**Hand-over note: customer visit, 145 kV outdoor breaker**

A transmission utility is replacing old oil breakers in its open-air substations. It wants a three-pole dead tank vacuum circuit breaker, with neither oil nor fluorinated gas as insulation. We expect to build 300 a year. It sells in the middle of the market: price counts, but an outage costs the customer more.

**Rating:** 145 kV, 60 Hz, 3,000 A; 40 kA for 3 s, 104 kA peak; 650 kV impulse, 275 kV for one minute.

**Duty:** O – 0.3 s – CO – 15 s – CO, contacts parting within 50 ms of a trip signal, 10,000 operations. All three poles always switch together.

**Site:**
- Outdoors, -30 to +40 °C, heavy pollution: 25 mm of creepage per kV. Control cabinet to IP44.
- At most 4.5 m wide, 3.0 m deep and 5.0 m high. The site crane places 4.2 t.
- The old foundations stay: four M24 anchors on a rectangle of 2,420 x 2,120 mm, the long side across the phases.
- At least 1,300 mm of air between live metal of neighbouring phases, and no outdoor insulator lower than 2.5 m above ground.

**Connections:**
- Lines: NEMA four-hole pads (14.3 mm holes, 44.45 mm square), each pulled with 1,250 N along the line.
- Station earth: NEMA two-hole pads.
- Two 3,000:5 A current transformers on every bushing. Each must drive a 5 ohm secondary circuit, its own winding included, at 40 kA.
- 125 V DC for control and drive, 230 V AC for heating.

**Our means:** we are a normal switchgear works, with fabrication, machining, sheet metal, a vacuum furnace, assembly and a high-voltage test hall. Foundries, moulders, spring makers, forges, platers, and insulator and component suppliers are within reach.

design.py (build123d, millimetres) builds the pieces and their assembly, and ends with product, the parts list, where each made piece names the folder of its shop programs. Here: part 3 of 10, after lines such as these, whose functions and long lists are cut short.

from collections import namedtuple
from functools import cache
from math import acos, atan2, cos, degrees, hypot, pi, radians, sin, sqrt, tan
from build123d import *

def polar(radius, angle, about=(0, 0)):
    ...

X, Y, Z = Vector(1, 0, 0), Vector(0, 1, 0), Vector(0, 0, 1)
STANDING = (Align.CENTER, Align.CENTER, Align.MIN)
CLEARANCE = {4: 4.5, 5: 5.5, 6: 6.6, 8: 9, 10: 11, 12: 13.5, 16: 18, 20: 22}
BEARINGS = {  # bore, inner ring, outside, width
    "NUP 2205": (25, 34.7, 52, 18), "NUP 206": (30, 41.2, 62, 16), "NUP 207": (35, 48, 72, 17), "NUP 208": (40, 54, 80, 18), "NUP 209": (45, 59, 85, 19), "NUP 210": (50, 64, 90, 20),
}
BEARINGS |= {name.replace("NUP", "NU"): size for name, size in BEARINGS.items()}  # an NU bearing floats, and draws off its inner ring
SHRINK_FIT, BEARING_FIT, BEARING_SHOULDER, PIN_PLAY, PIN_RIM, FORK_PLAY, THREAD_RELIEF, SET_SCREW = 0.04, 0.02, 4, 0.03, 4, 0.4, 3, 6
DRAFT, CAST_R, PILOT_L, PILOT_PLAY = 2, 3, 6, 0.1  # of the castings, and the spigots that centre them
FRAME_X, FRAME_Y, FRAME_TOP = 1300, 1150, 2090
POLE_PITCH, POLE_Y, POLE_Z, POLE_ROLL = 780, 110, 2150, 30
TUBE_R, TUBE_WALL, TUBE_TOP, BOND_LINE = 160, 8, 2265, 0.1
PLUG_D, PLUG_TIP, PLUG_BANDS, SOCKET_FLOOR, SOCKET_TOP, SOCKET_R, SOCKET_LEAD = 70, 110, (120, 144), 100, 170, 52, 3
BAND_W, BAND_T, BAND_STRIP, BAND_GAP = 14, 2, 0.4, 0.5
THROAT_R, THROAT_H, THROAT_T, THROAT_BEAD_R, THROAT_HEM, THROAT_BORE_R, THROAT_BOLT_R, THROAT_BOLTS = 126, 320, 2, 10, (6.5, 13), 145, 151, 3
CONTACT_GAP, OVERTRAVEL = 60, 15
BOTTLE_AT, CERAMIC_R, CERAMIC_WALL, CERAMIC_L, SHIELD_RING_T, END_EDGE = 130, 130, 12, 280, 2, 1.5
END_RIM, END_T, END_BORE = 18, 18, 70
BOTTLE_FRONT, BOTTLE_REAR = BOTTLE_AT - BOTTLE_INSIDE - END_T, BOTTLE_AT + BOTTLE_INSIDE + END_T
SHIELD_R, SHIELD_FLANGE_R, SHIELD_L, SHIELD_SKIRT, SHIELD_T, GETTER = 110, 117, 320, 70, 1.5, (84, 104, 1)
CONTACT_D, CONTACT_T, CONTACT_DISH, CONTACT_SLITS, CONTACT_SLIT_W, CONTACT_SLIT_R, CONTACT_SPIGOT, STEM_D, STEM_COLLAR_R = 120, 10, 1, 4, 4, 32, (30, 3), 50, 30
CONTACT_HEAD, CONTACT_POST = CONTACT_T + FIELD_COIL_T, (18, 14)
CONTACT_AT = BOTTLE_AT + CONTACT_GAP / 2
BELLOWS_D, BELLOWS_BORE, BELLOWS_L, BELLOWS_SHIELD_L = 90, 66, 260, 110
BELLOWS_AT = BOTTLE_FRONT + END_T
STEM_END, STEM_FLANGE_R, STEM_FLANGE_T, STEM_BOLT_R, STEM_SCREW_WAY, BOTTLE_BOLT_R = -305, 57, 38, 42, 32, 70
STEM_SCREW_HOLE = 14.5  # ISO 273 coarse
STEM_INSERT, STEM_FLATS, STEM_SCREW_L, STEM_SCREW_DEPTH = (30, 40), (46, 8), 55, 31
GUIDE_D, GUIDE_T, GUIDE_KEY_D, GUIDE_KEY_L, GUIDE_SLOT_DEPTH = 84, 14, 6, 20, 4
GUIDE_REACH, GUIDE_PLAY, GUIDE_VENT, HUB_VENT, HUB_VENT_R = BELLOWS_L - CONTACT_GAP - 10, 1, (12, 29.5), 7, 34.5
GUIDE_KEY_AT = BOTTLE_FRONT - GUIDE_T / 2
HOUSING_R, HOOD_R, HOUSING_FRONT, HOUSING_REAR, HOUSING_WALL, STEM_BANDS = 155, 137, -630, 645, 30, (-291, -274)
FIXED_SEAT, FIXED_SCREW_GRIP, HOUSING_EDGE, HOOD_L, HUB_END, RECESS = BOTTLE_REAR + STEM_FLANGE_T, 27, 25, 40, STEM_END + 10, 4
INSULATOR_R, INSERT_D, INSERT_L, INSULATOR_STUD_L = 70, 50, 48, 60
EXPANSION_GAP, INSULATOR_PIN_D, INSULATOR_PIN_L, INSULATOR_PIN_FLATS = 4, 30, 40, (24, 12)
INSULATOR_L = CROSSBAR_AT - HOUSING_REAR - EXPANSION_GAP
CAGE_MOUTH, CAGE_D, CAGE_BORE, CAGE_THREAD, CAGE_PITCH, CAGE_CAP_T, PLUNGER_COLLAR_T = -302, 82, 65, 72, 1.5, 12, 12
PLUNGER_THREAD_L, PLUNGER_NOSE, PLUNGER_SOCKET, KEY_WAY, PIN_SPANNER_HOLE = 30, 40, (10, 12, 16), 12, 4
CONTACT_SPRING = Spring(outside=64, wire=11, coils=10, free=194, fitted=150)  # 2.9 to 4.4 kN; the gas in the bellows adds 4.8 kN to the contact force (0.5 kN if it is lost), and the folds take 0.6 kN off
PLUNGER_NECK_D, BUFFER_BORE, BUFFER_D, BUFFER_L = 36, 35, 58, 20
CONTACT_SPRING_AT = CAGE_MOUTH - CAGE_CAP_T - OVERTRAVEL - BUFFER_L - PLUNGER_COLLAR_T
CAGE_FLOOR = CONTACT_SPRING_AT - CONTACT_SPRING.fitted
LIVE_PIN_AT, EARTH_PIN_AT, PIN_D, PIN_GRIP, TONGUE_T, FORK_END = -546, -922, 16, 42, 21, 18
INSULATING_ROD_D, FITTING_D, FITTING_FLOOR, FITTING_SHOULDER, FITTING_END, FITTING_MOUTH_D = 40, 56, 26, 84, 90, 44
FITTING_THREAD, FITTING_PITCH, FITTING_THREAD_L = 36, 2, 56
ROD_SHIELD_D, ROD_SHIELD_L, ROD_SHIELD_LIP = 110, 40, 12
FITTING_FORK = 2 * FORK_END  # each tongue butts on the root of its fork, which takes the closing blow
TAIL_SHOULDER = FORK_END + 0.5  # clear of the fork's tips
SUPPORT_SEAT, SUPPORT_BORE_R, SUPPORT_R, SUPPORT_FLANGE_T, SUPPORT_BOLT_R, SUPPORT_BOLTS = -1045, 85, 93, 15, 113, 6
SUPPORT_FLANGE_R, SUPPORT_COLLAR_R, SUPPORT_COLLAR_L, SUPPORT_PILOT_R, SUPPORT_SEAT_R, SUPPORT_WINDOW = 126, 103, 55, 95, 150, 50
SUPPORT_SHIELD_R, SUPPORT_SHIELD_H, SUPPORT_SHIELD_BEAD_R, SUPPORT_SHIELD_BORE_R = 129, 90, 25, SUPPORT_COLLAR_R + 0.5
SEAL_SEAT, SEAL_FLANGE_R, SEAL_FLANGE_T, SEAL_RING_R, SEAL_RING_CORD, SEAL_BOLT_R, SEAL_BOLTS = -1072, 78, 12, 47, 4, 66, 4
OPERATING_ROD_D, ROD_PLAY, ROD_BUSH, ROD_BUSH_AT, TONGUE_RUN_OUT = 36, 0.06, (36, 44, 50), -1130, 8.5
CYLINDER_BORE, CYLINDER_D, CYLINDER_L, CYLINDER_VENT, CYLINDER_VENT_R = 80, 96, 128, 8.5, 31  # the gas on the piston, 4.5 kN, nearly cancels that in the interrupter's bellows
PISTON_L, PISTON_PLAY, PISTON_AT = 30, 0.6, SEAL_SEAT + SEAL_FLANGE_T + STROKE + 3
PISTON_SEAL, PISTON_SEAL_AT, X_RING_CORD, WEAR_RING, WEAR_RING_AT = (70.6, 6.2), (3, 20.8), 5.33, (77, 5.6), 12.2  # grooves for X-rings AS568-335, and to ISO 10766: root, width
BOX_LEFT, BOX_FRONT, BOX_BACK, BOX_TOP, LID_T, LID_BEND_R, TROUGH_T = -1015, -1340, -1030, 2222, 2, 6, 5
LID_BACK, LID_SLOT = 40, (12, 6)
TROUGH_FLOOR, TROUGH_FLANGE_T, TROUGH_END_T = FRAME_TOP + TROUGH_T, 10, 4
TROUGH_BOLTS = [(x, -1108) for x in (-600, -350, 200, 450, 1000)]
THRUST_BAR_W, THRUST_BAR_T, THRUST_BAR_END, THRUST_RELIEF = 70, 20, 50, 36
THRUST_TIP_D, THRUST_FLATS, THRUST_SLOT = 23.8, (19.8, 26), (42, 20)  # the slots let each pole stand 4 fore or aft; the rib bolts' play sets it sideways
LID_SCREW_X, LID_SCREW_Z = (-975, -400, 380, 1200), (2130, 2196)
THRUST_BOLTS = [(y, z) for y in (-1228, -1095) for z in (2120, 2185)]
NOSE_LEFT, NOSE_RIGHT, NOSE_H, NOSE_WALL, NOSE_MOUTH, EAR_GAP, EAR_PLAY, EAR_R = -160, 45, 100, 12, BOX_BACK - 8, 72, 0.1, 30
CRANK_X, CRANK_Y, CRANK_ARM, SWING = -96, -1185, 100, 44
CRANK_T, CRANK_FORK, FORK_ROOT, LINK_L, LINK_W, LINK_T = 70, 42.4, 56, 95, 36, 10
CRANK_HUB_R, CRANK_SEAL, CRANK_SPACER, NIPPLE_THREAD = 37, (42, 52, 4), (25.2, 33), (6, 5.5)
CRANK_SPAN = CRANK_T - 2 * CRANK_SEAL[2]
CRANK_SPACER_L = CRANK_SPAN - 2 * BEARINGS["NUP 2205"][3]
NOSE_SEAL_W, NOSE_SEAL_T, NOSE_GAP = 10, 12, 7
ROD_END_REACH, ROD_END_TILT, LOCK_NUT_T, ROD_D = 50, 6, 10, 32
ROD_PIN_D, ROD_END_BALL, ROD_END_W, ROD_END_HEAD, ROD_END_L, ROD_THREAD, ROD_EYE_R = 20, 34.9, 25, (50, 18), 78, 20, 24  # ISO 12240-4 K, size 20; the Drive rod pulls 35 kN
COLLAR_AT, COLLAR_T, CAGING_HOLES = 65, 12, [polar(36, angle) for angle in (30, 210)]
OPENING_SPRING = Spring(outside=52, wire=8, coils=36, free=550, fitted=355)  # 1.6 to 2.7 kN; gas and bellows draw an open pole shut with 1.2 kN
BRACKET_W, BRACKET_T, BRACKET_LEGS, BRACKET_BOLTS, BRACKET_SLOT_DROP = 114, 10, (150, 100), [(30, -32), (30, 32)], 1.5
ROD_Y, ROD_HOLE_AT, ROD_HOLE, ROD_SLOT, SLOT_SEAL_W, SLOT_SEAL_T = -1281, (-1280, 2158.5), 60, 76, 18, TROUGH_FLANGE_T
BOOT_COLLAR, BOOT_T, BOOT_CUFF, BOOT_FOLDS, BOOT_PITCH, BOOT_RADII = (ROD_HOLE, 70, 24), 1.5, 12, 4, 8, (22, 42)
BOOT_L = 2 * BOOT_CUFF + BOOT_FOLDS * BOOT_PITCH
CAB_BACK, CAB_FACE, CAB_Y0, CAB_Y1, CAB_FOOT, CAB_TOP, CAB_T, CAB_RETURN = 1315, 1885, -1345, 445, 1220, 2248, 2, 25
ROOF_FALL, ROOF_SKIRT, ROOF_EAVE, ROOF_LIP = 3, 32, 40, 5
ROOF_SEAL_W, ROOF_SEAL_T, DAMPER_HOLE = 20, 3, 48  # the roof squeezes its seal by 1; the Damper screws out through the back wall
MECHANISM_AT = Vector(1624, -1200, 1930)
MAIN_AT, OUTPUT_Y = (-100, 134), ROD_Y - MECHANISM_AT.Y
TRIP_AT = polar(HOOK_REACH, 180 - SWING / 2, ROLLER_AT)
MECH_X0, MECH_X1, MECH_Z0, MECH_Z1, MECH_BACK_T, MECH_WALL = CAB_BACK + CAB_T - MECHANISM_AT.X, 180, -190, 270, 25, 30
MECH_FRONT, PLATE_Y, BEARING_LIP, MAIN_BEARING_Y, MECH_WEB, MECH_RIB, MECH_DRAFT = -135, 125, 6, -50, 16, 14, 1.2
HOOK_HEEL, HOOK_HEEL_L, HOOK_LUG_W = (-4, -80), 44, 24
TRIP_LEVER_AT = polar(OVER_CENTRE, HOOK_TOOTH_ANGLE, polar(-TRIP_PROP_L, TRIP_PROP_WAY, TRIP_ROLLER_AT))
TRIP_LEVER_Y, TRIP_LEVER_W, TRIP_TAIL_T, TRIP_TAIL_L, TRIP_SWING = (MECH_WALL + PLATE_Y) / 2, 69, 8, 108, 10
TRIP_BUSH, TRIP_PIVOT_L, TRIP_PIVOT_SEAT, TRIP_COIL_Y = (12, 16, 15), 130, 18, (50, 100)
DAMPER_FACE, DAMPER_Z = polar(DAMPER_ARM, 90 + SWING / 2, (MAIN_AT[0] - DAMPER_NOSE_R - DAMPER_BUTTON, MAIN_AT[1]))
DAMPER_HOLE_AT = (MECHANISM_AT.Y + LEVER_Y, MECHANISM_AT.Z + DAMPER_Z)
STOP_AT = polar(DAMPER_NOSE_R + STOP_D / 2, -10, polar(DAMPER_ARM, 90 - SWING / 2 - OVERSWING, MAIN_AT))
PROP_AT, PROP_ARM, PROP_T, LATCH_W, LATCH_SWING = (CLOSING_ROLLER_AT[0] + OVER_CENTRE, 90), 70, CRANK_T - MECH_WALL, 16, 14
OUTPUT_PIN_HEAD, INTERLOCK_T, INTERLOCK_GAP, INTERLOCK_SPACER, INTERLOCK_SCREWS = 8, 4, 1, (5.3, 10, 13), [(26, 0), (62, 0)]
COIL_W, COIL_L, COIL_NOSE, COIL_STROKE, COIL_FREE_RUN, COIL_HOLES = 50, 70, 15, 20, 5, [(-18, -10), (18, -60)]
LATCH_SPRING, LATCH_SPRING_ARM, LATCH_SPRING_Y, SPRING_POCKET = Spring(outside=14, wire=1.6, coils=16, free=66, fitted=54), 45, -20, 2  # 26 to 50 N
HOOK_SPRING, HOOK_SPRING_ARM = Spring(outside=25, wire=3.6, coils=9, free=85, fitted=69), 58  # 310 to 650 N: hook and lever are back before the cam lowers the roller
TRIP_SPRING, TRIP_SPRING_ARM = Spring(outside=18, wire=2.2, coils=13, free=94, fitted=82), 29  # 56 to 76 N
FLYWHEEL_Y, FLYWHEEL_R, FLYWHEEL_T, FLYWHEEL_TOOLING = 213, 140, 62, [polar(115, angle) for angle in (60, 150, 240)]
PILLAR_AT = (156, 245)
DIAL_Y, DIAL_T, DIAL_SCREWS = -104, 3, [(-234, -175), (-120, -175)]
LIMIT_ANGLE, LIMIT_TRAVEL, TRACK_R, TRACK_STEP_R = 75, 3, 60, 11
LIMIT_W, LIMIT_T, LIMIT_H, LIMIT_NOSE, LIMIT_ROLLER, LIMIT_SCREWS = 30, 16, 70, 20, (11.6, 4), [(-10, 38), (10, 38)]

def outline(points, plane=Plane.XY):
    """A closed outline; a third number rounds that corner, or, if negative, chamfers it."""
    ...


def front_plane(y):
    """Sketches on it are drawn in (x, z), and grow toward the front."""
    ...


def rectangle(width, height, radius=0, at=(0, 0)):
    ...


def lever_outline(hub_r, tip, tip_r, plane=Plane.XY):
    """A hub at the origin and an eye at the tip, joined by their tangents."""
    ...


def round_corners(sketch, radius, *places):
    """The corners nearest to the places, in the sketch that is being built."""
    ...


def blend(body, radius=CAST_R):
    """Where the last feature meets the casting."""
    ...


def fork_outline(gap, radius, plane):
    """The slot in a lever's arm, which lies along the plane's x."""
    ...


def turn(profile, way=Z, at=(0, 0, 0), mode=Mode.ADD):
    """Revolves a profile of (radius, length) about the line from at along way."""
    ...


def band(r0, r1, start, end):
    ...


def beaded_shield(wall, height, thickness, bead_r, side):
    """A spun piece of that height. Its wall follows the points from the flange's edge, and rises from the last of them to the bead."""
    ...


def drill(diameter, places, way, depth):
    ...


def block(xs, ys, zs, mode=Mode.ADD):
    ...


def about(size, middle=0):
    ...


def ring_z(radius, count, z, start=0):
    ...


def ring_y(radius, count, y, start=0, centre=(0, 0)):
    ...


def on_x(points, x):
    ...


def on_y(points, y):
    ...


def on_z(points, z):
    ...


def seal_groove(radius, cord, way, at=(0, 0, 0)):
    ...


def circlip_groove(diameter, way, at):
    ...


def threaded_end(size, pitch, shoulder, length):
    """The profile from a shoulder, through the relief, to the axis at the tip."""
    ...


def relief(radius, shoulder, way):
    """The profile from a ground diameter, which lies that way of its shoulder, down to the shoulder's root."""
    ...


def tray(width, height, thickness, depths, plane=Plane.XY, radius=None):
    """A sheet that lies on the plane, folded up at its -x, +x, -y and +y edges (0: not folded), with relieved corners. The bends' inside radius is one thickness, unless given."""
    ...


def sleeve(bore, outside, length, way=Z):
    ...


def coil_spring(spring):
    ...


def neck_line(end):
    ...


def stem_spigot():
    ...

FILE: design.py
def make_moving_stem():
    back, (spigot_d, spigot_l) = CONTACT_AT - CONTACT_HEAD, stem_spigot()
    collar = BELLOWS_AT + BELLOWS_L + SHIELD_T
    with BuildPart() as stem:
        turn([(0, STEM_END), (STEM_D / 2 - 1, STEM_END), (STEM_D / 2, STEM_END + 3), (STEM_D / 2, collar), (STEM_COLLAR_R, collar), (STEM_COLLAR_R, collar + 6), (STEM_D / 2, collar + 12),
              (STEM_D / 2, back), (spigot_d / 2, back), (spigot_d / 2, back + spigot_l), (0, back + spigot_l)], Y)
        drill(STEM_INSERT[0], [(0, STEM_END, 0)], Y, STEM_INSERT[1])
        for side in (-1, 1):  # a crowfoot spanner holds these flats while the plunger is tightened
            block(about(STEM_D), (STEM_END, STEM_END + STEM_FLATS[1]), (side * STEM_FLATS[0] / 2, side * STEM_D), Mode.SUBTRACT)
        with BuildSketch(Plane((0, GUIDE_KEY_AT + CONTACT_GAP / 2, STEM_D / 2))):  # the guide's key runs here, so that the bellows is never twisted
            SlotOverall(CONTACT_GAP + 2 * GUIDE_KEY_D, GUIDE_KEY_D + 0.2, rotation=90)
        extrude(amount=-GUIDE_SLOT_DEPTH, mode=Mode.SUBTRACT)
    return stem.part


def make_stem_insert():
    """Brazed into the soft copper, it carries the plunger's thread."""
    radius, length = STEM_INSERT[0] / 2 - 0.05, STEM_INSERT[1]
    with BuildPart() as insert:
        turn([(10, 0), (radius, 0), (radius, length, -1), (10, length)])
    return insert.part


def make_stem_guide():
    """Its sleeve fills the bellows' bore, so that the gas can't buckle it. Two grooves let that gas out and in."""
    bore_r, seat_r, sleeve_r, front, end = STEM_D / 2 + 0.1, END_BORE / 2 + 0.03, (BELLOWS_BORE - GUIDE_PLAY) / 2, BOTTLE_FRONT - GUIDE_T, BELLOWS_AT + GUIDE_REACH
    with BuildPart() as guide:
        turn([(bore_r, front), (GUIDE_D / 2, front, -1), (GUIDE_D / 2, BOTTLE_FRONT), (seat_r, BOTTLE_FRONT), (seat_r, BELLOWS_AT - 4), (sleeve_r, BELLOWS_AT), (sleeve_r, end, 3), (bore_r, end, -1)], Y)
        block(about(2 * GUIDE_VENT[1]), (front, end), about(GUIDE_VENT[0]), Mode.SUBTRACT)
        drill(GUIDE_KEY_D, [(0, GUIDE_KEY_AT, 0)], Z, GUIDE_D)
    return guide.part


# Live parts and supports inside the tank


def socket_boss(casting, end):
    turn([(0, SOCKET_FLOOR - 16), (SOCKET_R, SOCKET_FLOOR - 16, -8), (SOCKET_R, SOCKET_TOP, 10), (0, SOCKET_TOP)], *neck_line(end))
    blend(casting, 2)


def socket_bore(end):
    bore_r = PLUG_D / 2 + BAND_GAP
    turn([(0, SOCKET_FLOOR), (bore_r, SOCKET_FLOOR), (bore_r, SOCKET_TOP - SOCKET_LEAD), (bore_r + SOCKET_LEAD, SOCKET_TOP), (0, SOCKET_TOP)], *neck_line(end), Mode.SUBTRACT)


def fixed_housing_casting():
    """Hollow; the gas passes through three windows in its front wall."""
    hood, wall, rear_wall, hub = BOTTLE_REAR - HOOD_L, FIXED_SEAT + HOUSING_WALL, HOUSING_REAR - 18, HOUSING_REAR - 50
    with BuildPart() as casting:
        turn([(0, FIXED_SEAT - RECESS), (HOOD_R, FIXED_SEAT - RECESS, -8), (HOOD_R, hood, 8), (HOUSING_R, hood, 8), (HOUSING_R, HOUSING_REAR, HOUSING_EDGE), (0, HOUSING_REAR)], Y)
        turn([(0, wall + 2), (STEM_FLANGE_R, wall), (STEM_FLANGE_R + 8, wall - 6), (HOOD_R, wall - 8, -8), (HOOD_R, rear_wall, -10), (25, rear_wall, 5), (23, hub, -4), (0, hub)],
             Y, mode=Mode.SUBTRACT)
        drill(50, ring_y(96, 3, FIXED_SEAT - RECESS, 30), Y, RECESS + HOUSING_WALL)
        socket_boss(casting, 1)
        block(about(SOCKET_R), (wall - 16, wall + 8), (SOCKET_FLOOR, HOOD_R + 2))  # a web from the socket to the wall
    return casting.part


def make_fixed_housing():
    """Heat sink, socket and field shield; its hood covers the ceramic's brazed edge."""
    with BuildPart() as housing:
        add(fixed_housing_casting())
        socket_bore(1)
        drill(2 * (STEM_FLANGE_R + PILOT_PLAY), [(0, FIXED_SEAT, 0)], -Y, RECESS)
        drill(STEM_SCREW_HOLE, ring_y(STEM_BOLT_R, 4, FIXED_SEAT, 45), Y, FIXED_SCREW_GRIP)
        drill(STEM_SCREW_WAY, ring_y(STEM_BOLT_R, 4, HOUSING_REAR, 45), -Y, HOUSING_REAR - FIXED_SEAT - FIXED_SCREW_GRIP)
        drill(20, [(0, HOUSING_REAR, 0)], -Y, 38)
    return housing.part


def moving_housing_casting():
    hood, wall, inside_r, flange = BOTTLE_FRONT + HOOD_L, BOTTLE_FRONT - HOUSING_WALL, HOUSING_R - 14, HOUSING_FRONT + 25
    bore_r, recess_r, recess, step = STEM_D / 2 + BAND_GAP, GUIDE_D / 2 + PILOT_PLAY, BOTTLE_FRONT - GUIDE_T, HOUSING_FRONT + RECESS + 1
    gallery_r = HUB_VENT_R + HUB_VENT / 2 + 0.5
    with BuildPart() as casting:
        turn([(SUPPORT_PILOT_R, HOUSING_FRONT), (HOUSING_R, HOUSING_FRONT, 8), (HOUSING_R, hood, 8), (HOOD_R, hood, 8), (HOOD_R, BOTTLE_FRONT + 3, 6), (CERAMIC_R - 1, BOTTLE_FRONT + 3),
              (CERAMIC_R - 1, BOTTLE_FRONT), (recess_r, BOTTLE_FRONT), (recess_r, recess), (gallery_r, recess), (gallery_r, recess - RECESS),
              (bore_r, recess - RECESS, -2), (bore_r, HUB_END), (42, HUB_END, -3), (45, wall - 2, -8),
              (inside_r, wall - 2, -10), (inside_r, flange, -10), (SUPPORT_BORE_R, flange, -3), (SUPPORT_BORE_R, step), (SUPPORT_PILOT_R, step)], Y)
        socket_boss(casting, -1)
    return casting.part

def make_moving_housing():
    wall = BOTTLE_FRONT - HOUSING_WALL
    with BuildPart() as housing:
        add(moving_housing_casting())
        socket_bore(-1)
        for start in STEM_BANDS:
            turn(band(0, STEM_D / 2 + BAND_T, start, start + BAND_W), Y, mode=Mode.SUBTRACT)
        drill(CLEARANCE[8], ring_y(BOTTLE_BOLT_R, 4, wall, 45), Y, HOUSING_WALL)
        drill(16, ring_y(BOTTLE_BOLT_R, 4, wall, 45), -Y, 2)
        drill(HUB_VENT, ring_y(HUB_VENT_R, 4, BOTTLE_FRONT - GUIDE_T), -Y, BOTTLE_FRONT - GUIDE_T - HUB_END)
        # One set of holes serves the upright pole, the other the rolled ones.
        drill(10, ring_y(SUPPORT_BOLT_R, 2 * SUPPORT_BOLTS, HOUSING_FRONT, 15), Y, HOUSING_WALL)
    return housing.part


def insert_profile():
    """Its knurled head locks it in the resin."""
    return [(0, 0), (INSERT_D / 2 - 4, 0), (INSERT_D / 2 - 4, 14), (INSERT_D / 2, 20), (INSERT_D / 2, INSERT_L, 14), (0, INSERT_L)]


def make_insulator_insert():
    with BuildPart() as insert:
        turn(insert_profile())
        drill(20, [(0, 0, 0)], Z, 38)
    return insert.part


def insert_planes():
    return [Plane.XY, Plane((0, 0, INSULATOR_L), z_dir=-Z)]


def make_post_insulator():
    """Smooth and waisted: in clean, dry gas it needs no ribs."""
    with BuildPart() as insulator:
        turn([(0, 0), (INSULATOR_R, 0), (INSULATOR_R - 15, INSULATOR_L / 2, 200), (INSULATOR_R, INSULATOR_L), (0, INSULATOR_L)])
        for plane in insert_planes():
            turn(insert_profile(), plane.z_dir, plane.origin, Mode.SUBTRACT)
    return insulator.part


def make_insulator_pin():
    """It slides in the Crossbar as the interrupter unit and the tank expand apart."""
    radius, (flats, flats_l) = (INSULATOR_PIN_D - ROD_PLAY) / 2, INSULATOR_PIN_FLATS
    with BuildPart() as pin:
        turn([*threaded_end(20, 2.5, 0, -INSULATOR_STUD_L / 2)[::-1], (radius, 0), (radius, INSULATOR_PIN_L, -2), (0, INSULATOR_PIN_L)], Y)
        for side in (-1, 1):
            block((side * flats / 2, side * INSULATOR_PIN_D), (INSULATOR_PIN_L - flats_l, INSULATOR_PIN_L), about(INSULATOR_PIN_D), Mode.SUBTRACT)
    return pin.part


def make_support_flange():
    pilot_r, bond_r = SUPPORT_PILOT_R - PILOT_PLAY, SUPPORT_R + BOND_LINE
    with BuildPart() as flange:
        turn([(SUPPORT_BORE_R, -RECESS), (pilot_r, -RECESS, -1), (pilot_r, 0), (SUPPORT_FLANGE_R, 0), (SUPPORT_FLANGE_R, SUPPORT_FLANGE_T, -3), (SUPPORT_COLLAR_R, SUPPORT_FLANGE_T),
              (SUPPORT_COLLAR_R, SUPPORT_COLLAR_L, 6), (bond_r, SUPPORT_COLLAR_L, -1), (bond_r, SUPPORT_FLANGE_T), (SUPPORT_BORE_R, SUPPORT_FLANGE_T)])
        drill(CLEARANCE[10], ring_z(SUPPORT_BOLT_R, SUPPORT_BOLTS, 0), Z, SUPPORT_FLANGE_T)
    return flange.part


def make_support_shield():
    """Its bead stands out beyond the live Support flange, and keeps the field off that collar and its glue line."""
    with BuildPart() as shield:
        add(beaded_shield([(SUPPORT_SHIELD_BORE_R, 0), (SUPPORT_SHIELD_R, 0)], SUPPORT_SHIELD_H, THROAT_T, SUPPORT_SHIELD_BEAD_R, 1))
        drill(CLEARANCE[10], ring_z(SUPPORT_BOLT_R, SUPPORT_BOLTS, 0), Z, THROAT_T)
    return shield.part


def make_support_tube():
    with BuildPart() as tube:
        turn(band(SUPPORT_BORE_R, SUPPORT_R, SUPPORT_SEAT + SUPPORT_FLANGE_T, HOUSING_FRONT - SUPPORT_FLANGE_T), Y)
        drill(SUPPORT_WINDOW, [(-SUPPORT_R, EARTH_PIN_AT, 0)], X, 2 * SUPPORT_R)  # the way in for the pin, and for the gas
    return tube.part


def tongue_cheeks(pin_at, way, shoulder, run_out):
    """What is milled away beside a tongue."""
    cheeks = [rectangle(2 * (shoulder + run_out), 20, run_out, (pin_at, side)) for side in about(TONGUE_T + 20)]
    return [outline(cheek, Plane((0, 0, 0), Y, Y.cross(way))) for cheek in cheeks]


def tongue(pin_at, way, shoulder, run_out=0):
    """Two flats and a cross hole on the end of a rod that lies along y; the pin lies along way."""
    for cheek in tongue_cheeks(pin_at, way, shoulder, run_out):
        extrude(cheek, OPERATING_ROD_D, both=True, mode=Mode.SUBTRACT)
    drill(PIN_D, [Y * pin_at - way * TONGUE_T], way, 2 * TONGUE_T)


def make_spring_plunger():
    """A long key reaches its socket through the Cage tail."""
    collar_r, collar_back, nose = CAGE_BORE / 2 - 0.05, CONTACT_SPRING_AT + PLUNGER_COLLAR_T, CONTACT_SPRING_AT - PLUNGER_NOSE
    flats, depth, drilled = PLUNGER_SOCKET
    with BuildPart() as plunger:
        turn([(0, nose), (19, nose, 3), (19, CONTACT_SPRING_AT), (collar_r, CONTACT_SPRING_AT), (collar_r, collar_back), (PLUNGER_NECK_D / 2, collar_back),
              (PLUNGER_NECK_D / 2, STEM_END), *threaded_end(20, 2.5, STEM_END, PLUNGER_THREAD_L)], Y)
        drill(flats, [(0, nose, 0)], Y, drilled)
        with BuildSketch(front_plane(nose + depth)):
            RegularPolygon(flats / 2, 6, major_radius=False, rotation=30)
        extrude(amount=depth, mode=Mode.SUBTRACT)
    return plunger.part


def make_contact_spring():
    return coil_spring(CONTACT_SPRING)


def make_contact_buffer():
    """Through it the Cage cap picks the contact up, over 5 mm and with under 40 kN."""
    return sleeve(BUFFER_BORE, BUFFER_D, BUFFER_L, Y)


def make_spring_cage():
    """A honed tube. The cap and the tail screw against shoulders in its ends."""
    thread_r = CAGE_THREAD / 2
    socket = lambda seat, way: [(CAGE_BORE / 2, seat), (thread_r + 0.3, seat), (thread_r + 0.3, seat + way * THREAD_RELIEF), (thread_r, seat + way * THREAD_RELIEF),
                                (thread_r, seat + way * CAGE_CAP_T), (CAGE_D / 2, seat + way * CAGE_CAP_T, -1)]
    with BuildPart() as cage:
        turn(socket(CAGE_FLOOR, -1) + socket(CAGE_MOUTH - CAGE_CAP_T, 1)[::-1], Y)
    return cage.part


def cage_tail_blank():
    end, back, tail_r = LIVE_PIN_AT - FORK_END, CAGE_FLOOR - CAGE_CAP_T, OPERATING_ROD_D / 2
    with BuildPart() as tail:
        turn([(KEY_WAY / 2, end), (tail_r, end, -2), (tail_r, back, 3), (CAGE_THREAD / 2, back, -1), (CAGE_THREAD / 2, CAGE_FLOOR, -1), (KEY_WAY / 2, CAGE_FLOOR)], Y)
    return tail.part


def make_cage_tail():
    with BuildPart() as tail:
        add(cage_tail_blank())
        tongue(LIVE_PIN_AT, X, TAIL_SHOULDER)
    return tail.part


def make_cage_cap():
    """It runs on the plunger's neck, and is recessed for the stem's end."""
    bore_r, recess_r, seat, recess = PLUNGER_NECK_D / 2 + 0.1, STEM_D / 2 + 0.5, CAGE_MOUTH - CAGE_CAP_T, CAGE_MOUTH - CAGE_CAP_T / 2
    with BuildPart() as cap:
        turn([(bore_r, seat), (CAGE_THREAD / 2, seat, -1), (CAGE_THREAD / 2, CAGE_MOUTH, -1), (recess_r, CAGE_MOUTH), (recess_r, recess), (bore_r, recess)], Y)
        drill(PIN_SPANNER_HOLE, ring_y((STEM_D + CAGE_THREAD) / 4, 2, CAGE_MOUTH), -Y, CAGE_CAP_T)
    return cap.part


def rod_fitting_blank():
    thread_r, mouth_r, run_out = FITTING_THREAD / 2, FITTING_MOUTH_D / 2, FITTING_FLOOR + 2 * FITTING_PITCH
    with BuildPart() as fitting:
        turn([(0, -FORK_END), (FITTING_D / 2, -FORK_END, -3), (FITTING_D / 2, FITTING_END, 3), (mouth_r, FITTING_END, 2.5), (mouth_r, FITTING_SHOULDER), (thread_r, FITTING_SHOULDER),
              (thread_r, run_out), (thread_r + 0.3, run_out), (thread_r + 0.3, FITTING_FLOOR), (0, FITTING_FLOOR)], Y)
    return fitting.part


def make_rod_fitting():
    """Drawn from its pin. Its rounded lip overhangs the end of the glue line."""
    with BuildPart() as fitting:
        add(rod_fitting_blank())
        for xs in (about(TONGUE_T + FORK_PLAY), (PIN_GRIP / 2, FITTING_D), (-PIN_GRIP / 2, -FITTING_D)):
            block(xs, (-FORK_END, FITTING_FORK - FORK_END), about(FITTING_D), Mode.SUBTRACT)
        drill(PIN_D, [(-PIN_GRIP / 2, 0, 0)], X, PIN_GRIP)
    return fitting.part


def make_insulating_rod():
    """Drawn from a shoulder. Its ends are screwed into the fittings, wet with epoxy, and cure in a jig that holds the forks in line."""
    radius, length = INSULATING_ROD_D / 2, LIVE_PIN_AT - EARTH_PIN_AT - 2 * FITTING_SHOULDER
    with BuildPart() as rod:
        turn([*threaded_end(FITTING_THREAD, FITTING_PITCH, 0, -FITTING_THREAD_L)[::-1], (radius, 0), (radius, length), *threaded_end(FITTING_THREAD, FITTING_PITCH, length, FITTING_THREAD_L)])
    return rod.part


def make_rod_shield():
    """Shrunk onto the earthed Rod fitting, and drawn from its mouth."""
    bore_r, lip_r, rim_r, back, edge = (FITTING_D - SHRINK_FIT) / 2, FITTING_MOUTH_D / 2 + 1, ROD_SHIELD_D / 2, ROD_SHIELD_LIP - ROD_SHIELD_L, ROD_SHIELD_L / 2
    with BuildPart() as shield:
        turn([(bore_r, back, -1), (rim_r, back, 10), (rim_r, ROD_SHIELD_LIP, edge), (lip_r, ROD_SHIELD_LIP, 8), (lip_r, 0), (bore_r, 0)], Y)
    return shield.part


def crank_pins():
    """From a pole's middle line: the pins of the crank link on the operating rod and on the bell crank, and the pin of the connecting rods."""
    link_pin, rod_pin = (polar(CRANK_ARM, angle + SWING / 2, (CRANK_X, CRANK_Y)) for angle in (0, -90))
    return (0, link_pin[1] + sqrt(LINK_L**2 - link_pin[0] ** 2)), link_pin, rod_pin


def operating_rod_tongues():
    """Each with its pin's station and way, and the shoulder's distance from the pin."""
    return (crank_pins()[0][1] - POLE_Y, Z, LINK_W / 2 + 4), (EARTH_PIN_AT, X, FORK_END)


def operating_rod_blank():
    tongues, rod_r = operating_rod_tongues(), (OPERATING_ROD_D - ROD_PLAY) / 2
    front, rear = tongues[0][0] - FORK_END, tongues[1][0] + FORK_END
    with BuildPart() as rod:
        turn([(0, front), (rod_r, front, -2), (rod_r, rear, -2), (0, rear)], Y)
    return rod.part


def make_operating_rod():
    with BuildPart() as rod:
        add(operating_rod_blank())
        for end in operating_rod_tongues():
            tongue(*end, TONGUE_RUN_OUT)
    return rod.part


def make_seal_piston():
    """Welded gas-tight on the Operating rod. It carries two X-rings; the room between them, with the wear ring, is packed with PFPE grease."""
    bore_r, rim_r = OPERATING_ROD_D / 2, (CYLINDER_BORE - PISTON_PLAY) / 2
    with BuildPart() as piston:
        turn([(bore_r, 0), (rim_r, 0, -1), (rim_r, PISTON_L, -1), (bore_r, PISTON_L)], Y)
        for (root, width), start in [(WEAR_RING, WEAR_RING_AT), *[(PISTON_SEAL, start) for start in PISTON_SEAL_AT]]:
            turn(band(root / 2, CYLINDER_BORE, start, start + width), Y, mode=Mode.SUBTRACT)
    return piston.part


def make_piston_seal():
    """Four lips, drawn free: the cylinder squeezes them by an eighth."""
    half = X_RING_CORD / 2
    side = [Vector(half, -half), Vector(half, -half / 2), Vector(0.7 * half, 0), Vector(half, half / 2)]
    lips = [point.rotate(Axis.Z, 90 * k) + (PISTON_SEAL[0] / 2 + half, half) for k in range(4) for point in side]
    with BuildPart() as ring:
        turn([(point.X, point.Y) for point in lips], Y)
    return ring.part


def make_wear_ring():
    with BuildPart() as ring:
        turn(band(WEAR_RING[0] / 2, (CYLINDER_BORE - PILOT_PLAY) / 2, 0, WEAR_RING[1]), Y)
        block(about(2), (0, WEAR_RING[1]), (0, CYLINDER_BORE), Mode.SUBTRACT)
    return ring.part


def make_seal_flange():
    """Its honed cylinder takes the Seal piston; the room in front of that breathes into the linkage box."""
    rod_r, bore_r, outside_r = OPERATING_ROD_D / 2 + 1, CYLINDER_BORE / 2, CYLINDER_D / 2
    with BuildPart() as flange:
        turn([(rod_r, 0), (SEAL_FLANGE_R, 0), (SEAL_FLANGE_R, SEAL_FLANGE_T), (outside_r, SEAL_FLANGE_T, 3), (outside_r, CYLINDER_L, 5), (bore_r + 1.5, CYLINDER_L), (bore_r, CYLINDER_L - 5),
              (bore_r, SEAL_FLANGE_T), (rod_r, SEAL_FLANGE_T)], Y)
        seal_groove(SEAL_RING_R, SEAL_RING_CORD, Y)
        for diameter, radius in ((CLEARANCE[8], SEAL_BOLT_R), (CYLINDER_VENT, CYLINDER_VENT_R)):
            drill(diameter, ring_y(radius, SEAL_BOLTS, 0, 45), Y, SEAL_FLANGE_T)
    return flange.part


# Linkage


def crank_forks():
    return [fork_outline(gap, 11, Plane((0, 0, 0), arm, side)) for gap, arm, side in ((CRANK_FORK, X, Y), (2 * ROD_END_W + FORK_PLAY, -Y, -X))]


def make_bell_crank():
    """Drawn at mid stroke: one arm along x for the pole, the other along -y for the connecting rods."""
    _, _, seat_d, seat_w = BEARINGS["NUP 2205"]
    tips = [(CRANK_ARM, 0), (0, -CRANK_ARM)]
    with BuildPart() as crank:
        with BuildSketch() as arms:
            add([lever_outline(CRANK_HUB_R, tip, eye_r) for tip, eye_r in zip(tips, (20, ROD_EYE_R))])
            round_corners(arms, 20, (30, -30))
        extrude(amount=CRANK_T / 2, both=True)
        for fork in crank_forks():
            extrude(fork, 32, both=True, mode=Mode.SUBTRACT)
        drill(seat_d - 2 * BEARING_SHOULDER, [(0, 0, -CRANK_T / 2)], Z, CRANK_T)
        for way in (Z, -Z):
            drill(seat_d - BEARING_FIT, [way * CRANK_T / 2], -way, seat_w + CRANK_SEAL[2])
        for tip, diameter in zip(tips, (PIN_D, ROD_PIN_D)):
            drill(diameter, on_z([tip], -CRANK_T / 2), Z, CRANK_T)
        drill(NIPPLE_THREAD[0], [(0, 0, 0)], -X, CRANK_HUB_R)
    return crank.part


def make_nose_seal():
    """Foam. It lies round the Crank housing's nose, and the notches of trough and lid squeeze it by 3."""
    lean, half = NOSE_H / 2 * tan(radians(DRAFT)), NOSE_H / 2
    nose = [(NOSE_LEFT, 0), (NOSE_LEFT + lean, -half), (NOSE_RIGHT - lean, -half), (NOSE_RIGHT, 0), (NOSE_RIGHT - lean, half), (NOSE_LEFT + lean, half)]
    with BuildPart() as seal:
        extrude(outline([(*corner, 6) for corner in band(NOSE_LEFT - NOSE_SEAL_W, NOSE_RIGHT + NOSE_SEAL_W, *about(NOSE_H + 2 * NOSE_SEAL_W))], front_plane(NOSE_SEAL_T)), NOSE_SEAL_T)
        extrude(outline(nose, front_plane(NOSE_SEAL_T)), NOSE_SEAL_T, mode=Mode.SUBTRACT)
    return seal.part


def headed_pin(diameter, grip, play=PIN_PLAY, tip=(), head=4):
    """The head lies on z = 0, and a circlip holds the far end. tip: the radius and the end of a spigot beyond it."""
    radius, end = (diameter - play) / 2, -grip - 4.5
    start = [(0, tip[1]), (*tip, -3), (tip[0], end)] if tip else [(0, end), (radius - 1, end)]
    with BuildPart() as pin:
        turn([*start, (radius, end + 1), *relief(radius, 0, -1), (diameter / 2 + PIN_RIM, 0), (diameter / 2 + PIN_RIM, head, -1), (0, head)])
        circlip_groove(diameter, -Z, (0, 0, -grip))
    return pin.part


def make_crank_shaft():
    """The flats on its tip bear in a slot of the Thrust bar."""
    end, (flats, length) = FRAME_TOP - THRUST_BAR_T - 3 - POLE_Z - NOSE_H / 2, THRUST_FLATS
    with BuildPart() as shaft:
        add(headed_pin(25, NOSE_H, play=0, tip=(THRUST_TIP_D / 2, end)))
        for side in (-1, 1):
            block((side * flats / 2, side * THRUST_TIP_D), about(THRUST_TIP_D), (end, end + length), Mode.SUBTRACT)
    return shaft.part


def make_long_pin():
    return headed_pin(PIN_D, CRANK_T)


def make_short_pin():
    return headed_pin(PIN_D, PIN_GRIP)


def make_rod_pin():
    return headed_pin(ROD_PIN_D, CRANK_T)


def make_output_pin():
    """Its head works the Interlock arm."""
    return headed_pin(ROD_PIN_D, PIN_GRIP, head=OUTPUT_PIN_HEAD)


def make_pawl_pin():
    return headed_pin(PIN_D, FLYWHEEL_T)


def make_crank_washer():
    """Its step bears on the bearing's inner ring, and the seal's lips run on its rim."""
    (bore, step), rim_r, length = CRANK_SPACER, CRANK_SEAL[0] / 2, (EAR_GAP - EAR_PLAY - CRANK_SPAN) / 2
    with BuildPart() as washer:
        turn([(bore / 2, -length), (rim_r, -length), (rim_r, -0.8, -0.5), (step / 2, -0.8), (step / 2, 0), (bore / 2, 0)])
    return washer.part


def make_crank_spacer():
    return sleeve(*CRANK_SPACER, CRANK_SPACER_L)


def make_pin_spacer():
    return sleeve(PIN_D + 0.5, 25, TONGUE_T)


def make_rod_spacer():
    return sleeve(ROD_PIN_D + 0.5, 28, ROD_END_W)


def make_crank_link():
    with BuildPart() as link:
        with BuildSketch():
            with Locations((LINK_L / 2, 0)):
                SlotCenterToCenter(LINK_L, LINK_W)
        extrude(amount=LINK_T / 2, both=True)
        drill(PIN_D, [(x, 0, -LINK_T / 2) for x in (0, LINK_L)], Z, LINK_T)
    return link.part


def rod_spans():
    """The pins at both ends of each connecting rod. Two rods share a pin, one above the other."""
    x, y = crank_pins()[2]
    pin = lambda pole, level: Vector(x + pole * POLE_PITCH, y, POLE_Z + level * ROD_END_W / 2)
    output_x, output_z = polar(CRANK_ARM, 90 - SWING / 2, MAIN_AT)
    return [(pin(-1, 1), pin(0, 1)), (pin(0, -1), pin(1, -1)), (pin(1, 1), MECHANISM_AT + (output_x, OUTPUT_Y, output_z))]


def rod_length(span):
    start, end = rod_spans()[span]
    return (end - start).length - 2 * ROD_END_REACH


def connecting_rod(length):
    with BuildPart() as rod:
        Cylinder(ROD_D / 2, length, align=STANDING)
        drill(ROD_THREAD, [(0, 0, 0)], Z, 40)
        drill(ROD_THREAD, [(0, 0, length)], -Z, 40)
    return rod.part


def make_pole_rod():
    return connecting_rod(rod_length(0))


def make_drive_rod():
    return connecting_rod(rod_length(2))


def make_spring_collar():
    """Two M8 studs through its ears and the bracket draw the Opening spring up, and come out once the rod is pinned."""
    with BuildPart() as collar:
        with BuildSketch():
            add([lever_outline(OPENING_SPRING.outside / 2 + 3, ear, 10) for ear in CAGING_HOLES])
        extrude(amount=COLLAR_T)
        drill(ROD_D + 0.4, [(0, 0, 0)], Z, COLLAR_T)
        drill(8, on_z(CAGING_HOLES, 0), Z, COLLAR_T)
    return collar.part


def make_opening_spring():
    return coil_spring(OPENING_SPRING)


def spring_bracket(level):
    rod_z, (foot, height) = POLE_Z + level * ROD_END_W / 2 - TROUGH_FLOOR, BRACKET_LEGS
    with BuildPart() as bracket:
        section = [(0, 0), (foot, 0), (foot, BRACKET_T), (BRACKET_T, BRACKET_T), (BRACKET_T, height), (0, height)]
        extrude(outline(section, Plane.XZ), BRACKET_W / 2, both=True)
        with BuildSketch(Plane.YZ):
            with Locations((0, rod_z - BRACKET_SLOT_DROP)):
                SlotOverall(ROD_D + 12, ROD_D + 6)
        extrude(amount=BRACKET_T, mode=Mode.SUBTRACT)
        drill(10, on_z(BRACKET_BOLTS, 0), Z, BRACKET_T)
        drill(CLEARANCE[8], [(0, y, rod_z + z) for y, z in CAGING_HOLES], X, BRACKET_T)
        drill(5, [(BRACKET_T / 2, -BRACKET_W / 2, LID_SCREW_Z[0] - TROUGH_FLOOR)], Y, 14)
    return bracket.part


def make_high_spring_bracket():
    return spring_bracket(1)


def make_low_spring_bracket():
    return spring_bracket(-1)


def nose_notches(top):
    for k in (-1, 0, 1):
        left, right = k * POLE_PITCH + NOSE_LEFT - NOSE_GAP, k * POLE_PITCH + NOSE_RIGHT + NOSE_GAP
        extrude(outline([(left, FRAME_TOP), (right, FRAME_TOP), (right, top, 3), (left, top, 3)], front_plane(BOX_BACK)), LID_T + 3 * TROUGH_T, mode=Mode.SUBTRACT)


def lid_screws():
    """Through the front into the spring brackets, and through the back into the trough."""
    return [(face + BRACKET_T / 2, BOX_FRONT, LID_SCREW_Z[0]) for face in bracket_faces()], [(x, BOX_BACK, LID_SCREW_Z[1]) for x in LID_SCREW_X]


def thrust_holes():
    return [(CRANK_X + k * POLE_PITCH, CRANK_Y, FRAME_TOP) for k in (-1, 0, 1)]


def make_linkage_trough():
    """With the Thrust bar under it, it is the strut that takes the pull of the rods."""
    left, right, width = BOX_LEFT + TROUGH_END_T, CAB_BACK - TROUGH_FLANGE_T, BOX_BACK - BOX_FRONT - 2 * LID_T
    with BuildPart() as trough:
        tray(right - left, width, TROUGH_T, (0, 0, 0, BOX_TOP - LID_T - LID_BEND_R - FRAME_TOP), Plane(((left + right) / 2, (BOX_FRONT + BOX_BACK) / 2, FRAME_TOP)))
        nose_notches(BOX_TOP)
        drill(5, lid_screws()[1], -Y, LID_T + TROUGH_T)
        drill(CLEARANCE[10], on_z(TROUGH_BOLTS + bracket_bolts(), FRAME_TOP), Z, TROUGH_T)
        drill(THRUST_RELIEF, thrust_holes(), Z, TROUGH_T)
    return trough.part


def make_thrust_bar():
    """It takes 10 kN from each Crank shaft straight back to the Mechanism housing."""
    with BuildPart() as bar:
        block((thrust_holes()[0][0] - THRUST_BAR_END, CAB_BACK - TROUGH_FLANGE_T), about(THRUST_BAR_W, CRANK_Y), (FRAME_TOP - THRUST_BAR_T, FRAME_TOP))
        with BuildSketch(*[Plane(place) for place in thrust_holes()]):
            SlotOverall(*THRUST_SLOT, rotation=90)
        extrude(amount=-THRUST_BAR_T, mode=Mode.SUBTRACT)
    return bar.part


def bracket_faces():
    return [start.X + COLLAR_AT + COLLAR_T + OPENING_SPRING.fitted for start, _ in rod_spans()]


def bracket_bolts():
    return [(face + x, ROD_Y + y) for face in bracket_faces() for x, y in BRACKET_BOLTS]


def trough_end_outline(foot):
    """It fills the lid's section, clear of the bends."""
    corners = band(BOX_FRONT + LID_T, BOX_BACK - LID_T, foot, BOX_TOP - LID_T)
    return outline([(y, z, 4 if z == foot else LID_BEND_R + 1) for y, z in corners], Plane.YZ)


def make_trough_end():
    with BuildPart() as end:
        extrude(trough_end_outline(FRAME_TOP), TROUGH_END_T)
    return end.part


def make_trough_flange():
    with BuildPart() as flange:
        extrude(trough_end_outline(FRAME_TOP - THRUST_BAR_T - 8), TROUGH_FLANGE_T)
        drill(ROD_SLOT, on_x([ROD_HOLE_AT], 0), X, TROUGH_FLANGE_T)
        block((0, TROUGH_FLANGE_T), (BOX_FRONT, ROD_HOLE_AT[0]), about(ROD_SLOT, ROD_HOLE_AT[1]), Mode.SUBTRACT)
        drill(DAMPER_HOLE, on_x([DAMPER_HOLE_AT], 0), X, TROUGH_FLANGE_T)
        drill(CLEARANCE[12], on_x(THRUST_BOLTS, 0), X, TROUGH_FLANGE_T)
    return flange.part


def make_slot_seal():
    """It shuts the Trough flange's slot in front of the Drive rod."""
    with BuildPart() as seal:
        block((0, SLOT_SEAL_T), (0, SLOT_SEAL_W), about(ROD_SLOT))
    return seal.part


def make_boot_collar():
    return sleeve(*BOOT_COLLAR)


def make_rod_boot():
    """Drawn with its two crimped clamps, from the cuff on the Boot collar to that on the Drive rod."""
    collar_r, rod_r, (root_r, crest_r), neck = BOOT_COLLAR[1] / 2, ROD_D / 2, BOOT_RADII, BOOT_L - BOOT_CUFF
    crests = [BOOT_CUFF + BOOT_PITCH * (k + 0.5) for k in range(BOOT_FOLDS)]
    inside = [point for z in crests for point in ((crest_r - BOOT_T, z), *[(root_r, end) for end in about(2 * BOOT_T, z + BOOT_PITCH / 2)])][:-2]
    outside = [point for z in crests for point in (*[(crest_r, end) for end in about(2 * BOOT_T, z)], (root_r + BOOT_T, z + BOOT_PITCH / 2))][:-1]
    with BuildPart() as boot:
        turn([(collar_r, 0), (collar_r + BOOT_T, 0), (collar_r + BOOT_T, BOOT_CUFF), *outside, (rod_r + BOOT_T, neck), (rod_r + BOOT_T, BOOT_L), (rod_r, BOOT_L), (rod_r, neck - BOOT_T),
              *inside[::-1], (collar_r, BOOT_CUFF + BOOT_T)])
        for radius, middle in ((collar_r, BOOT_CUFF / 2), (rod_r, BOOT_L - BOOT_CUFF / 2)):
            turn(band(radius + BOOT_T, radius + BOOT_T + 0.8, *about(7, middle)))
    return boot.part


def make_linkage_lid():
    """A channel that laps over both ends of the trough. Its screws sit in slots."""
    skirt, right = BOX_TOP - FRAME_TOP, CAB_BACK - ROOF_LIP - 2
    with BuildPart() as lid:
        tray(right - BOX_LEFT, BOX_BACK - BOX_FRONT, LID_T, (0, 0, LID_BACK, skirt), Plane(((BOX_LEFT + right) / 2, (BOX_FRONT + BOX_BACK) / 2, BOX_TOP), X, -Z), LID_BEND_R)
        nose_notches(POLE_Z + NOSE_H / 2 + NOSE_GAP)
        for points, way in zip(lid_screws(), (Y, -Y)):
            with BuildSketch(*[Plane(point, X, way) for point in points]):
                SlotOverall(*LID_SLOT)
            extrude(amount=LID_T, mode=Mode.SUBTRACT)
    return lid.part


# Mechanism


def seat_diameter(name):
    return BEARINGS[name][2] - BEARING_FIT


def bearing_seat(name, centre, mouth, floor, through):
    way = Y if floor > mouth else -Y
    drill(seat_diameter(name), on_y([centre], mouth), way, abs(floor - mouth))
    drill(BEARINGS[name][2] - 2 * BEARING_SHOULDER, on_y([centre], mouth), way, abs(through - mouth))

def coil_planes():
    """The two trip coils, which hang under the floor where a hand reaches them from the door, and the closing coil. z is the way in which each pushes, and y points to its seat."""
    reach = COIL_FREE_RUN + COIL_NOSE
    trip = [Plane((TRIP_LEVER_AT[0] + TRIP_TAIL_T / 2 + reach, y, MECH_Z0 - COIL_W / 2), -Y, -X) for y in TRIP_COIL_Y]
    return [*trip, Plane((PROP_AT[0] + PROP_ARM, -COIL_W / 2, PROP_AT[1] - LATCH_W / 2 - reach), X, Z)]


def coil_screw_points(coil):
    return [coil.from_local_coords(hole) for hole in on_y(COIL_HOLES, COIL_W / 2)]


def limit_plane():
    """Where the limit switch's roller lies on the Closing crank; z points into the switch."""
    x, z = polar(TRACK_R, LIMIT_ANGLE)
    return Plane((x, -LIMIT_T / 2, z), (z, 0, -x), (x, 0, z))


def limit_screw_points(y):
    return [limit_plane().from_local_coords(hole) for hole in on_y(LIMIT_SCREWS, y + LIMIT_T / 2)]


def return_springs():
    """Of Trip hook, Trip lever and Closing latch: each spring, and the floor of its pocket there."""
    return [(HOOK_SPRING, Plane((TRIP_AT[0] + HOOK_HEEL[0] + SPRING_POCKET, TRIP_LEVER_Y, TRIP_AT[1] - HOOK_SPRING_ARM), Z, -X)),
            (TRIP_SPRING, Plane((TRIP_LEVER_AT[0] - TRIP_TAIL_T / 2 + SPRING_POCKET, TRIP_LEVER_Y, TRIP_LEVER_AT[1] - TRIP_SPRING_ARM), Z, -X)),
            (LATCH_SPRING, Plane((PROP_AT[0] + LATCH_SPRING_ARM, LATCH_SPRING_Y, PROP_AT[1] + LATCH_W / 2 - SPRING_POCKET), X, Z))]


def housing_walls(stock):
    """The back and the floor, thickest where the web meets them. stock lies on their outer faces and rear edges."""
    swell, rear, front = -MECH_FRONT * tan(radians(MECH_DRAFT)), PLATE_Y + stock, DIAL_Y + DIAL_T
    face = lambda level, bulge: [(MECH_FRONT, level), (0, level + bulge), (rear, level)]
    inner_face = lambda level: [(rear, level), (MECH_WEB / 2, level + swell), (0, level + MECH_WEB), (0, level + swell, CAST_R), (MECH_FRONT, level)]
    back, underside = [face(level - stock, -swell if stock else 0) for level in (MECH_X0, MECH_Z0)]
    plan = lambda points: extrude(outline(points, Plane.YX), 2 * MECH_Z1, both=True)
    side = lambda points: extrude(outline(points, Plane.YZ), 2 * MECH_X0, both=True, mode=Mode.INTERSECT)
    with BuildPart() as back_wall:
        plan(back + inner_face(MECH_X0 + MECH_BACK_T))
        side(underside + face(MECH_Z1 - swell, swell)[::-1])
    with BuildPart() as floor:
        plan([(front, MECH_X0), (front, -76), (MECH_FRONT, -42, 20), (MECH_FRONT, 70, 20), (-88, 114, 20), (0, 117), (0, MECH_X1), (rear, MECH_X1 - 4), (rear, MECH_X0)])
        side(underside + inner_face(MECH_Z0 + MECH_WALL))
    return [back_wall.part, floor.part]


def return_spring_seats():
    return [(spring.outside + 1, plane.offset(spring.fitted)) for spring, plane in return_springs()]


def trip_slot():
    """In the floor, for the Trip lever's tail."""
    return [(*corner, 6) for corner in band(TRIP_LEVER_AT[0] - 20, TRIP_LEVER_AT[0] + 8, TRIP_LEVER_Y - TRIP_LEVER_W / 2 - 6, PLATE_Y + 10)]


def damper_pocket():
    """The core that hollows the damper's block from the front."""
    with BuildPart() as pocket:
        extrude(outline(rectangle(44, 54, 10, (DAMPER_FACE - 82, DAMPER_Z + 5)), Plane.XZ), 38, both=True, taper=DRAFT)
        fillet(pocket.faces().sort_by(Axis.Y)[-1].edges(), CAST_R)
    return pocket.part


def mechanism_casting(stock=0):
    """A ribbed web between a back and a floor. All of it is drafted from the web's front face."""
    in_back, in_floor = MECH_X0 + MECH_BACK_T / 2, MECH_Z0 + MECH_WALL / 2
    prop_seat = return_spring_seats()[-1][1].origin
    stand = lambda points, height: extrude(outline(points, Plane.XZ), -height, taper=DRAFT)
    cone = lambda centre, radius, height: turn([(0, 0), (radius + abs(height) / 16, 0), (radius, height), (0, height)], Y, on_y([centre], 0)[0])
    web_faces = lambda y: casting.faces().filter_by(Axis.Y).filter_by_position(Axis.Y, *about(1, y))
    with BuildPart() as casting:
        add(housing_walls(stock))
        stand(band(in_back, MECH_X1, in_floor, MECH_Z1), MECH_WEB)
        for x in (MAIN_AT[0], MECH_X1 - MECH_RIB / 2):
            stand(band(*about(MECH_RIB, x), in_floor, MECH_Z1), MECH_WALL - 3)
        for z in (0, MAIN_AT[1], MECH_Z1 - MECH_RIB / 2):
            stand(band(in_back, MECH_X1, *about(MECH_RIB, z)), MECH_WALL - 3)
        for centre, radius in ((MAIN_AT, 58), ((0, 0), 55), (TRIP_AT, 43), (TRIP_LEVER_AT, 18), (PROP_AT, 20), (STOP_AT, 24)):
            cone(centre, radius, MECH_WALL)
        cone(MAIN_AT, 56, MAIN_BEARING_Y - BEARING_LIP)
        cone(PILLAR_AT, 14, PLATE_Y + stock)
        stand(band(in_back, DAMPER_FACE - 40, DAMPER_Z - 42, MECH_Z1), PLATE_Y + stock)
        fillet(web_faces(MECH_WEB).edges(), CAST_R)
        stand(band(*about(34, prop_seat.X), prop_seat.Z - SPRING_POCKET - 1, prop_seat.Z + 16), -42)
        fillet([edge for root in web_faces(0).sort_by(SortBy.AREA)[-1].inner_wires() for edge in root.edges()], CAST_R)
        add(damper_pocket(), mode=Mode.SUBTRACT)
    return casting.part
